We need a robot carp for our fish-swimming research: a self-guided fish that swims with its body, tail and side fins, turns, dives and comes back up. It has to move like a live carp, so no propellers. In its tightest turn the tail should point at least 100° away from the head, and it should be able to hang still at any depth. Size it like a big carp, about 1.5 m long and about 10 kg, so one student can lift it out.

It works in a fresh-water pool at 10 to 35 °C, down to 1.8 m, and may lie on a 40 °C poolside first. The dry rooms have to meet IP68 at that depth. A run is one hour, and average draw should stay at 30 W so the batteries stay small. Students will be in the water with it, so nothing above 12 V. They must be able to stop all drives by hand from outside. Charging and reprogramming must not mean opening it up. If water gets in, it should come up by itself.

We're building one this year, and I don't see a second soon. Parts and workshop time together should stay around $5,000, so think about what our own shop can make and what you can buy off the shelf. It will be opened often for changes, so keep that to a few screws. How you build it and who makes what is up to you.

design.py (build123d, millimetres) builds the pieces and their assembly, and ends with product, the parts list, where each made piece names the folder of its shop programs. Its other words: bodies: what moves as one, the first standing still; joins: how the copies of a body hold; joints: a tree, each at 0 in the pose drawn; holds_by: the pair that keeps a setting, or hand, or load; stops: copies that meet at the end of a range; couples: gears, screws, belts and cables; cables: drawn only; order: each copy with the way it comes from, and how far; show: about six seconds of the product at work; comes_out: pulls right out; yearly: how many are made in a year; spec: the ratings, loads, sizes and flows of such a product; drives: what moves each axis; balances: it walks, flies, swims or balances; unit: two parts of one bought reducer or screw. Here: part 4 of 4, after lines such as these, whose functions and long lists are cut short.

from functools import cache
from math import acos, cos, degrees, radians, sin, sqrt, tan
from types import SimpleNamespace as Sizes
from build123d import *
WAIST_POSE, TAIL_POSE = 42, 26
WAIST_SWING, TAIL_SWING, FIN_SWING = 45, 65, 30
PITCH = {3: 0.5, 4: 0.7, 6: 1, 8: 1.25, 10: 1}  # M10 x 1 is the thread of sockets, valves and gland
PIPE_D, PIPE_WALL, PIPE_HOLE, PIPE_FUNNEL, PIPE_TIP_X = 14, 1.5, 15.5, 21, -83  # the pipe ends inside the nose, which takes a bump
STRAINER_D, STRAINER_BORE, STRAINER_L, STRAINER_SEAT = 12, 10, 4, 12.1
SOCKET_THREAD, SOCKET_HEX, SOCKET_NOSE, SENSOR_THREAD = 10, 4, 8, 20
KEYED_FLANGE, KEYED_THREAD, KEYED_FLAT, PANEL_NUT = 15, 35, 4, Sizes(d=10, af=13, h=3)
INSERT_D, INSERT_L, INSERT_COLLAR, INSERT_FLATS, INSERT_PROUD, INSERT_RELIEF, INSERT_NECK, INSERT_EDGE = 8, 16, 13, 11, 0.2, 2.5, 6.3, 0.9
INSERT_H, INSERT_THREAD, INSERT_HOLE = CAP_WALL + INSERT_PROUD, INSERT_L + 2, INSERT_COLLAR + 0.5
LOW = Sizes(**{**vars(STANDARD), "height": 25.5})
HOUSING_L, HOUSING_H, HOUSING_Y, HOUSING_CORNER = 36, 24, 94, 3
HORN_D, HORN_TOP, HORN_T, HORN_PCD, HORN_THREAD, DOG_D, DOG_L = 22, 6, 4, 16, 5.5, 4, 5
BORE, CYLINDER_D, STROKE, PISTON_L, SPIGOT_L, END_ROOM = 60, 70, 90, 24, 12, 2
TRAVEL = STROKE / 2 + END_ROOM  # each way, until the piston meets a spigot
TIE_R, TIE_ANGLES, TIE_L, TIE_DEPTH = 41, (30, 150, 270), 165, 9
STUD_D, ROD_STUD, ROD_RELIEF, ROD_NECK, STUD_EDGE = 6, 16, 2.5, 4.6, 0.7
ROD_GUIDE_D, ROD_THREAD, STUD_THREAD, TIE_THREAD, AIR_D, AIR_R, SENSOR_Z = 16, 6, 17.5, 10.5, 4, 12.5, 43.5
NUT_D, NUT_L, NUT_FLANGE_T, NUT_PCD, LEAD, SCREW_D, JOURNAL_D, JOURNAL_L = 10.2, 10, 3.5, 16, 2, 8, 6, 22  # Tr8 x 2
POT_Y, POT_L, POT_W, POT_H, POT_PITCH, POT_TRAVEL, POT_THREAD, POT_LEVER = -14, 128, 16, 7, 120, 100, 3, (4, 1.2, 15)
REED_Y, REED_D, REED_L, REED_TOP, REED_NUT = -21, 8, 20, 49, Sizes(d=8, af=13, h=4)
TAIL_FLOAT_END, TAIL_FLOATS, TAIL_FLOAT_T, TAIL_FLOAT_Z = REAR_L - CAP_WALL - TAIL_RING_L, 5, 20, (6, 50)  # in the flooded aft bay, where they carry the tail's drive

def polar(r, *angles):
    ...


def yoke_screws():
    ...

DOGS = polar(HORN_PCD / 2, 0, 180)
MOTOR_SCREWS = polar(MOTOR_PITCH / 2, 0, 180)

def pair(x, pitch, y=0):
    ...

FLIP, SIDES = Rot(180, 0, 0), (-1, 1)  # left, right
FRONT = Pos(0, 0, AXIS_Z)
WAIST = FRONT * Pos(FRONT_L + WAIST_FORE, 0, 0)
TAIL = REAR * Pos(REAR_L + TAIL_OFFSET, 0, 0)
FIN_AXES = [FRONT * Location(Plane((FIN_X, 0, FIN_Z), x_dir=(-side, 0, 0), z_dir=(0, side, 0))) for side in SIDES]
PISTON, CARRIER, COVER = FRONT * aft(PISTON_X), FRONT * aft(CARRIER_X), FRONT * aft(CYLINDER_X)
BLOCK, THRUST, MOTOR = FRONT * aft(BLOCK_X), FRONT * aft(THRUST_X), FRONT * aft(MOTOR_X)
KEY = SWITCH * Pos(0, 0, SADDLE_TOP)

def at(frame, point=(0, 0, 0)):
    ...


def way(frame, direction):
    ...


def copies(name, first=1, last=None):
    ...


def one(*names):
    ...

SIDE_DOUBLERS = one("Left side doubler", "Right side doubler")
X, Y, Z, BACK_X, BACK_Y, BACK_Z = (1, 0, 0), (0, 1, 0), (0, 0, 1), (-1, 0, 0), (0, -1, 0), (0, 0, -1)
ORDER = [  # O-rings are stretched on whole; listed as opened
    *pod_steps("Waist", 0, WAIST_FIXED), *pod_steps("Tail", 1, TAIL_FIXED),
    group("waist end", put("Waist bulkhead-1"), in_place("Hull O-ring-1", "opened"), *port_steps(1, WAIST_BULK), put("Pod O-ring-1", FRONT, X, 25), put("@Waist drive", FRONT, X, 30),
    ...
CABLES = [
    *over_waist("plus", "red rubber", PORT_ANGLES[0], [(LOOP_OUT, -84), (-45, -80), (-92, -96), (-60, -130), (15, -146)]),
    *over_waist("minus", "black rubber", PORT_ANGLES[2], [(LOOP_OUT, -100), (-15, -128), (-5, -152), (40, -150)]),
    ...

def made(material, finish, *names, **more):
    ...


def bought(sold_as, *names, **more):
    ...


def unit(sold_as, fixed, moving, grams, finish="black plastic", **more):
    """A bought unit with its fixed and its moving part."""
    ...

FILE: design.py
def female(points, z0, z1, d=3):
    return [{"male": False, "d": d, "pitch": PITCH[d], "from": [x, y, z0], "to": [x, y, z1]} for x, y in points]


def male(length, d=10, relief=0):
    return [{"male": True, "d": d, "pitch": PITCH[d], "from": [0, 0, -relief], "to": [0, 0, -length]}]


def locking_ring(is_male):
    """The thread by which a plug's ring holds on its socket."""
    return [{"male": is_male, "d": 10, "pitch": PITCH[10], "from": [0, 0, SOCKET_HEX + SOCKET_NOSE], "to": [0, 0, SOCKET_HEX]}]


TAPE, ACETAL, ALUMINIUM, STAINLESS = "#b9bfc1 paint", "white plastic", "aluminium", "stainless steel"
SEAL = dict(material="rubber NBR", finish="black rubber")
SOCKET = dict(finish=STAINLESS, grams=10, threads=male(SOCKET_THREAD) + locking_ring(True))
KEYED = dict(finish=STAINLESS, grams=20, threads=male(KEYED_THREAD) + locking_ring(True))
PLUG = dict(finish="#b8c4c6 rubber", grams=6, threads=locking_ring(False))
TIE = dict(material="PA6", finish="#aab3b5 plastic", flexible=True)

PIECES = {
    **made("PVC", TAPE, "Front tube", "Rear tube", "Head cap", "Waist cap", "Yoke cap", "Tail cap", "Fin housing"),
    **made("PVC", "white plastic", "Switch key"),
    **made("PVC", "grey plastic", "Seat ring", "Tail ring", "Aft bulkhead", "Fin sleeve"),
    **made("acrylic", "clear", "Nose cone", "Ballast cylinder"),
    **made("polycarbonate", "#a3abab plastic", "Tail fin", "Side fin", flexible=True),
    **made("polycarbonate", "#a3abab plastic", "Tail doubler", "Left side doubler", "Right side doubler"),
    **made("foam", "#b4babc plastic", "Head wrap", "Head float", "Side float", "Top float", "Tail float"),
    **made("acetal (POM)", ACETAL, "Ballast bulkhead", "Waist bulkhead", "Yoke bulkhead", "Cylinder cover", "Piston", "Pivot bush",
           "Waist thrust washer", "Tail thrust washer", "Front rail", "Rear rail", "Front deck", "Rear deck", "Guide plate", "Sensor bridge"),
    **made("aluminium 6061-T6", ALUMINIUM, "Waist pod", "Waist lid", "Tail pod", "Tail lid", "Push rod", "Bearing block", "Motor spacer", "Coupling"),
    **made("aluminium 5052-H32", ALUMINIUM, "Waist yoke", "Tail yoke", "Tail bracket", "Fin clamp", "Bearing retainer", "Motor plate"),
    **made("aluminium 6063-T6", ALUMINIUM, "Tail clamp"),
    **made("stainless steel 316", STAINLESS, "Waist shaft", "Tail shaft", "Yoke insert", "Pivot pin", "Fin shaft", "Shaft keeper", "Inlet pipe", "Belly weight", "Keel weight", "Trim weight"),
    **made("brass C360", "brass", "Oldham disc"),
    **made("PA12", "dark grey plastic", "Plunger carrier", "Control box", "Box lid"),
    **made("PA12", "#d8404a plastic", "Switch saddle"),
    **made("rubber EPDM", "black rubber", "Keel pad", "Belly pad", "Cable seal"),
    **made("FR4", "green", "Controller board", "Power board", "Battery board", "Charge board"),
    **unit("large-scale digital servo 7.4 V, 80 kg cm (7.8 N m), 180 deg travel, 50 rpm, steel gears, potentiometer", "Waist servo", "Waist servo output", (158, 7)),
    **unit("standard coreless servo 7.4 V, 30 kg cm (3 N m), 180 deg travel, 90 rpm, steel gears, potentiometer", "Tail servo", "Tail servo output", (63, 3)),
    **unit("low-profile servo 7.4 V, 18 kg cm (1.8 N m), 180 deg travel, 80 rpm, steel gears, potentiometer", "Fin servo", "Fin servo output", (47, 3)),
    **unit("DC gear motor 25GA-370 7.4 V 34:1, 210 rpm, 0.12 N m rated, with suppression capacitors", "Ballast gearmotor", "Ballast gearmotor shaft", (90, 2), STAINLESS, threads=female(MOTOR_SCREWS, 0, 5.5)),
    **unit("slide potentiometer 10k, 100 mm travel", "Slide potentiometer", "Potentiometer slider", (18, 1), threads=female(pair(0, POT_PITCH), 0, POT_THREAD)),
    **bought("lead screw Tr8x2, stainless, end machined, with flanged brass nut", "Lead screw", material="stainless steel 304", finish=STAINLESS),
    **bought("lead screw Tr8x2, stainless, end machined, with flanged brass nut", "Lead screw nut", material="brass C360", finish="brass"),
    **bought("BEARING 6801", "Waist bearing outer ring", "Waist bearing inner ring"),
    **bought("BEARING 688", "Tail bearing outer ring", "Tail bearing inner ring"),
    **bought("BEARING 626", "Thrust bearing outer ring", "Thrust bearing inner ring"),
    **bought("plain polymer bush 10 x 12 x 14", "Fin bush", material="acetal (POM)", finish="dark grey plastic"),
    **bought("radial shaft seal 12 x 22 x 5 NBR, stainless spring", "Waist shaft seal", **SEAL),
    **bought("radial shaft seal 8 x 18 x 5 NBR, stainless spring", "Tail shaft seal", **SEAL),
    **bought("radial shaft seal 10 x 16 x 4 NBR, stainless spring", "Fin shaft seal", **SEAL),
    **bought("NBR O-ring of 1.5 cord, 71 bore, laid in an oblong groove", "Waist lid O-ring", **SEAL),
    **bought("NBR O-ring of 1.5 cord, 49 bore, laid in an oblong groove", "Tail lid O-ring", **SEAL),
    **bought("ORING 105x3", "Hull O-ring", **SEAL), **bought("ORING 98x3", "Seat O-ring", **SEAL),
    **bought("ORING 54x3", "Piston O-ring", "Cylinder O-ring", **SEAL), **bought("ORING 28x2", "Pod O-ring", **SEAL), **bought("ORING 13.5x1.5", "Key O-ring", **SEAL),
    **bought("GLAND M10", "Gland"), **bought("NBR sealing washer for an M10 gland, 10 x 14 x 1.2", "Gland seal", **SEAL),
    **bought("round servo horn, aluminium, 25 teeth, 22 across, M3 holes on a 16 circle", "Servo horn", material="aluminium 6061-T6", finish=ALUMINIUM, threads=female(DOGS, HORN_TOP, HORN_TOP - HORN_T)),
    **bought("shoulder screw 4 x 5, M3 x 4", "Shoulder screw, thread lock", material="stainless steel 316", finish=STAINLESS, threads=male(HORN_T, 3)),
    **bought("underwater bulkhead socket, 1 pole, 20 A, M10 x 1 x 35 with a flat, with its own O-ring and tail; plus and minus keyed differently", "Power socket", **KEYED),
    **bought("underwater elbow plug, 1 pole, 20 A, keyed, with locking ring, moulded on its lead", "Power plug", **PLUG),
    **bought("underwater bulkhead socket, 3 poles, 5 A, keyed, M10 x 1 x 35 with a flat, with its own O-ring and tails", "Signal socket", **KEYED),
    **bought("panel nut M10 x 1, 13 across flats, 3 thick", "Socket nut, thread lock", material="stainless steel 316", finish=STAINLESS, threads=female([(0, 0)], 0, PANEL_NUT.h, PANEL_NUT.d)),
    **bought("underwater bulkhead socket, 3 poles, 5 A, keyed, M10 x 1 x 10, with its own O-ring and tails", "Tail socket", **SOCKET),
    **bought("underwater elbow plug, 3 poles, 5 A, keyed, with locking ring, moulded on its lead", "Signal plug", **PLUG),
    **bought("underwater straight plug, 3 poles, 5 A, keyed, with locking ring, moulded on a 4 mm lead", "Tail plug", **PLUG),
    **bought("pressure relief valve 0.35 bar, M10 x 1 x 10, with its own O-ring and a port for the vacuum test", "Relief valve", finish=ALUMINIUM, grams=8, threads=male(SOCKET_THREAD)),
    **bought("stainless strainer cup 12 x 4, 0.5 mm mesh", "Inlet strainer", material="stainless steel 316", finish=STAINLESS, grams=1),
    **bought("underwater bulkhead socket, 8 poles, 3 A, M10 x 1 x 10, with its own O-ring and screw cap", "Charge socket", finish=STAINLESS, grams=13, threads=male(SOCKET_THREAD)),
    **bought("depth sensor 2 bar, I2C, 5 V, M10 x 1 with its own O-ring", "Depth sensor", finish=STAINLESS, grams=12, threads=male(SENSOR_THREAD)),
    **bought("Hall limit sensor 5 V, flange mount", "End sensor", finish="black plastic", grams=2),
    **bought("reed switch 0.5 A, 30 AT, normally open, in a threaded barrel M8 x 20", "Main switch", finish="black plastic", grams=4,
             threads=[{"male": True, "d": REED_D, "pitch": PITCH[REED_D], "from": [0, 0, 0], "to": [0, 0, REED_L]}]),
    **bought("IMU module 5 V, I2C: gyro, accelerometer and compass", "Attitude sensor", finish="blue plastic", grams=4),
    **bought("radio module 433 MHz 5 V, serial, with chip antenna", "Radio", finish="blue plastic", grams=4),
    **bought("leak probe, two electrodes", "Leak probe", finish="blue plastic", grams=5),
    **bought("LiPo battery 2S 7.4 V 5.4 Ah (40 Wh), 25 A protection board and thermistor, keyed XT30 plug and charge lead", "Swim battery", finish="black plastic", grams=225),
    **bought("LiPo battery 2S 7.4 V 2.2 Ah (16 Wh), protection board and thermistor, keyed JST PH plug and charge lead", "Control battery", finish="blue plastic", grams=125),
    **bought("cable tie 3.6 x 450", "Keel tie", **TIE), **bought("cable tie 3.6 x 550", "Belly tie", "Head tie", **TIE),
    **bought("cable tie 3.6 x 200", "Control battery tie", "Swim battery tie", **TIE),
    **bought("nylon spacer 6 x 3.2 x 4", "Nylon spacer", material="PA6", finish="white plastic"),
    **bought("MAGNET 10x3", "Key magnet"), **bought("MAGNET 4x2", "End magnet"), **bought("ROD M4x165", "Tie rod", finish=STAINLESS),
    **{name: {"bought": size, "material": "stainless steel 316", "finish": STAINLESS} for size, names in {
        "ISO10642 M4x12": ("Yoke screw, thread lock",), "ISO10642 M4x16": ("Cap screw",), "ISO10642 M4x20": ("Hull screw",), "ISO10642 M3x6": ("Horn screw, thread lock",),
        "ISO10642 M3x8": ("Foot screw, thread lock",), "ISO10642 M3x10": ("Lid screw, thread lock", "Weight screw"), "ISO10642 M3x30": ("Probe screw",),
        "ISO4762 M4x25": ("Pod screw, thread lock",), "ISO4762 M3x8": ("Servo screw, thread lock",),
        "ISO4762 M3x16": ("Carrier screw, thread lock",), "ISO4762 M3x40": ("Spacer screw, thread lock",),
        "ISO7380 M4x14": ("Rail screw", "Block screw, thread lock"), "ISO7380 M4x16": ("Bracket screw",),
        "ISO7380 M3x6": ("Shaft screw, thread lock", "Pivot screw, thread lock", "Clamp screw, thread lock", "Motor screw, thread lock"),
        "ISO7380 M3x8": ("Keeper screw", "Box screw", "Battery board screw", "Potentiometer screw"),
        "ISO7380 M3x12": ("Fin screw", "Fin root screw, nylon patch", "Fin servo screw", "Sensor screw", "Board screw", "Bridge screw"),
        "TAPPING 2.9x9.5": ("Controller screw", "Box lid screw"), "ISO4026 M3x5": ("Set screw, thread lock",),
        "ISO10511 M3": ("Fin nut",), "ISO10511 M4": ("Lock nut",), "ISO4032 M3": ("Fin servo nut, thread lock",), "ISO4035 M8": ("Switch nut",), "ISO4032 M16": ("Trim nut",), "ISO7089 M4": ("Washer",)}.items() for name in names},
}
PIECES["Push rod"]["threads"] = male(ROD_STUD, STUD_D, ROD_RELIEF)
PIECES["Piston"]["threads"] = female([(0, 0)], PISTON_L, PISTON_L - STUD_THREAD, STUD_D)
PIECES["Yoke insert"]["threads"] = male(INSERT_L, INSERT_D, INSERT_RELIEF)
PIECES["Yoke bulkhead"]["threads"] = female(yoke_screws(), 0, INSERT_THREAD, INSERT_D)
PIECES["Fin servo output"]["threads"] = female([(0, 0)], LOW.spline_h, LOW.spline_h - HORN_THREAD)
PIECES["Ballast bulkhead"]["threads"] = female(polar(TIE_R, *TIE_ANGLES), 0, TIE_THREAD, 4)


def fin_body(n):
    return ([f"{name}-{n}" for name in ("Fin shaft", "Fin servo output", "Servo horn", "Horn screw, thread lock", "Oldham disc", "Side fin")] + [SIDE_DOUBLERS[n - 1], f"Fin screw-{3 + n}", f"Fin nut-{3 + n}"]
            + [c for name in ("Fin clamp", "Fin root screw, nylon patch", "Shoulder screw, thread lock") for c in copies(name, 2 * n - 1, 2 * n)])


def hinge(name, on_body, moves, frame, low, high):
    return {"name": name, "type": "hinge", "on": on_body, "moves": moves, "at": at(frame), "axis": way(frame, Z), "range": [low, high]}


def stroke(waist, tail, seconds, fins=0, plunger=0):
    return {"move": {"waist": WAIST_POSE + waist, "tail": TAIL_POSE + tail, "left fin": fins, "right fin": -fins, "plunger": plunger}, "seconds": seconds}


product = {
    "name": "Robotic carp, a swimming and diving underwater robot fish",
    "yearly": 1,
    "balances": True,
    "pieces": PIECES,
    "bodies": {
        "front": ["Front tube-1"],
        "rear": one("Rear tube", "Yoke cap", "Tail cap", "Yoke bulkhead", "Aft bulkhead", "Waist servo output", "Waist bearing inner ring", "Waist shaft", "Waist yoke", "Pivot pin",
                    "Tail pod", "Tail lid", "Tail servo", "Tail lid O-ring", "Tail bearing outer ring", "Tail shaft seal", "Tail thrust washer", "Tail bracket",
                    "Rear deck", "Swim battery", "Battery board", "Tail ring", "Gland", "Gland seal", "Tail socket", "Tail plug", "Top float", "Keel weight", "Keel pad")
        + ["Hull O-ring-2", "Relief valve-2", "Charge socket-2", "Charge board-2", "Signal socket-2", "Signal plug-2", "Pivot bush-2", "Leak probe-3"]
        + [c for span in (("Hull screw", 5, 12), ("Power socket", 3, 4), ("Power plug", 3, 4), ("Socket nut, thread lock", 4, 6), ("Yoke insert", 1, 4), ("Yoke screw, thread lock", 1, 4),
                          ("Probe screw", 5, 6), ("Battery board screw", 1, 4), ("Nylon spacer", 7, 8), ("Board screw", 7, 8),
                          ("Servo screw, thread lock", 5, 8), ("Lid screw, thread lock", 5, 8), ("Shaft screw, thread lock", 1, 4),
                          ("Pivot screw, thread lock", 1, 2), ("Bracket screw", 1, 4), ("Washer", 5, 8), ("Lock nut", 1, 4), ("Foot screw, thread lock", 1, 4), ("Rear rail", 1, 2), ("Rail screw", 9, 12),
                          ("Swim battery tie", 1, 2), ("Keel tie", 1, 2), ("Tail float", 1, TAIL_FLOATS)) for c in copies(*span)],
        "tail": one("Tail yoke", "Tail shaft", "Tail servo output", "Tail bearing inner ring", "Tail fin", "Tail doubler") + ["Pivot pin-2"]
        + [c for span in (("Shaft screw, thread lock", 5, 8), ("Pivot screw, thread lock", 3, 4), ("Tail clamp", 1, 2), ("Clamp screw, thread lock", 1, 4),
                          ("Fin screw", 1, 3), ("Fin nut", 1, 3)) for c in copies(*span)],
        "left fin": fin_body(1),
        "right fin": fin_body(2),
        "plunger": one("Piston", "Push rod", "Plunger carrier", "End magnet", "Lead screw nut", "Potentiometer slider", "Piston O-ring") + copies("Carrier screw, thread lock", 1, 4),
        "lead screw": one("Lead screw", "Thrust bearing inner ring", "Coupling", "Ballast gearmotor shaft") + copies("Set screw, thread lock", 1, 2),
        "key": one("Switch key", "Key magnet", "Key O-ring"),
    },
    "joins": [
        *[[a, "Front tube-1", "glue"] for a in one("Seat ring", "Head cap", "Head wrap", "Head float", "Switch saddle") + copies("Fin housing", 1, 2) + copies("Fin sleeve", 1, 2) + copies("Side float", 1, 2)],
        *[[a, "Rear tube-1", "glue"] for a in one("Aft bulkhead", "Tail ring", "Keel pad") + copies("Tail float", 1, TAIL_FLOATS)],
        *[[f"{a}-{n}", f"{b}-{n}", "glue"] for a, b in (("Fin sleeve", "Fin housing"), ("Belly pad", "Belly weight")) for n in (1, 2)],
        *[[a, b, "glue"] for a, b in zip(SIDE_DOUBLERS + one("Tail doubler"), copies("Side fin", 1, 2) + one("Tail fin"))],
        ["Nose cone-1", "Head cap-1", "glue"], ["Top float-1", "Yoke cap-1", "glue"], ["End magnet-1", "Plunger carrier-1", "glue"],
        *[[seal, "Box lid-1", "glue"] for seal in copies("Cable seal", 1, 2)],
        ["Inlet pipe-1", "Cylinder cover-1", "press"], ["Inlet strainer-1", "Inlet pipe-1", "glue"], ["Key magnet-1", "Switch key-1", "glue"],
        *[[a, b, "press"] for k, name in enumerate(("Waist", "Tail")) for a, b in (
            (f"{name} bearing outer ring-1", f"{name} lid-1"), (f"{name} shaft seal-1", f"{name} lid-1"), (f"Pivot bush-{k + 1}", f"{name} pod-1"))],
        *[[bush, f"Fin sleeve-{n}", "press"] for n in (1, 2) for bush in copies("Fin bush", 2 * n - 1, 2 * n)],
        *[[f"Fin shaft seal-{n}", f"Fin housing-{n}", "press"] for n in (1, 2)],
        *[[f"Belly tie-{k + 1}", held, "tie"] for k in range(4) for held in ("Front tube-1", f"Belly weight-{k // 2 + 1}")],
        *[[tie, held, "tie"] for name, count, pieces in (("Keel tie", 2, ("Rear tube", "Keel weight")), ("Head tie", 1, ("Head wrap", "Trim nut")),
                                                           ("Control battery tie", 2, ("Front deck", "Control battery")), ("Swim battery tie", 2, ("Rear deck", "Swim battery")))
          for tie in copies(name, 1, count) for held in one(*pieces)],
    ],
    "joints": [
        hinge("waist", "front", "rear", WAIST, WAIST_POSE - WAIST_SWING, WAIST_POSE + WAIST_SWING),
        hinge("tail", "rear", "tail", TAIL, TAIL_POSE - TAIL_SWING, TAIL_POSE + TAIL_SWING),
        *[hinge(name, "front", name, axis * Pos(0, 0, HOUSING_Y), -FIN_SWING, FIN_SWING) for name, axis in zip(("left fin", "right fin"), FIN_AXES)],
        {"name": "plunger", "type": "slide", "on": "front", "moves": "plunger", "at": at(PISTON), "axis": X, "range": [-TRAVEL, TRAVEL]},
        {"name": "lead screw", "type": "hinge", "on": "front", "moves": "lead screw", "at": at(THRUST), "axis": X},
        {"name": "key", "type": "slide", "on": "front", "moves": "key", "at": at(KEY), "axis": way(KEY, Z), "range": [0, 12], "comes_out": True, "holds_by": one("Key O-ring", "Switch saddle")},
    ],
    "stops": [{"joint": "plunger", "at": end * TRAVEL, "between": one("Piston", spigot)} for end, spigot in ((-1, "Cylinder cover"), (1, "Ballast bulkhead"))]
    + [{"joint": "key", "at": 0, "between": one("Switch key", "Switch saddle")}]
    + [{"joint": "waist", "at": WAIST_POSE + side * WAIST_SWING, "between": one("Waist yoke", "Waist pod")} for side in SIDES],
    "couples": [{"follows": "lead screw", "drive": "plunger", "ratio": -360 / LEAD, "between": one("Lead screw", "Lead screw nut"), "unit": True}],
    "drives": [  # speeds are the servos' own at rated torque; in water the drag of rear hull and tail holds the waist to between 60 and 100 degrees a second
        {"joint": "waist", "by": one("Waist servo", "Waist servo output"), "rated": 3, "peak": 7.8, "speed": 180},
        {"joint": "tail", "by": one("Tail servo", "Tail servo output"), "rated": 0.96, "peak": 3, "speed": 360},
        *[{"joint": name, "by": [f"Fin servo-{n}", f"Fin servo output-{n}"], "rated": 0.6, "peak": 1.8, "speed": 120} for n, name in ((1, "left fin"), (2, "right fin"))],
        {"joint": "plunger", "by": one("Ballast gearmotor", "Ballast gearmotor shaft"), "rated": 110, "peak": 300, "speed": 7},
    ],
    "cables": CABLES,
    "order": ORDER,
    "show": [stroke(0, -30, 0.9), stroke(25, 10, 0.6), stroke(0, 35, 0.4, 12, 10), stroke(-25, -10, 0.5, 25, 25), stroke(0, -35, 0.4, 25, 40), stroke(44, 55, 0.9, 0, 45),
             stroke(0, 35, 0.6, -15, 20), stroke(-25, -10, 0.5, -25, -10), stroke(0, -35, 0.4, -25, -35), stroke(-WAIST_POSE, -TAIL_POSE, 0.9)],
    "spec": {"grams": 10000, "volts": 7.4, "watts": 30, "run_hours": 1, "depth_m": 1.8, "ip": 68, "use": "wet, fresh water pool", "celsius": [10, 35], "ambient": 40,
             "flows": [{"of": "water", "bar": 0.2, "in": at(FRONT, (PIPE_TIP_X + 2 * STRAINER_L, 0, 0)), "out": at(COVER, (0, 0, SPIGOT_L + 10)), "bore": 6}],
             "loads": [{"in": "Ballast cylinder-1", "bar": 1.5}]},  # the plunger stalled against a blocked inlet, with its screw freshly greased
}
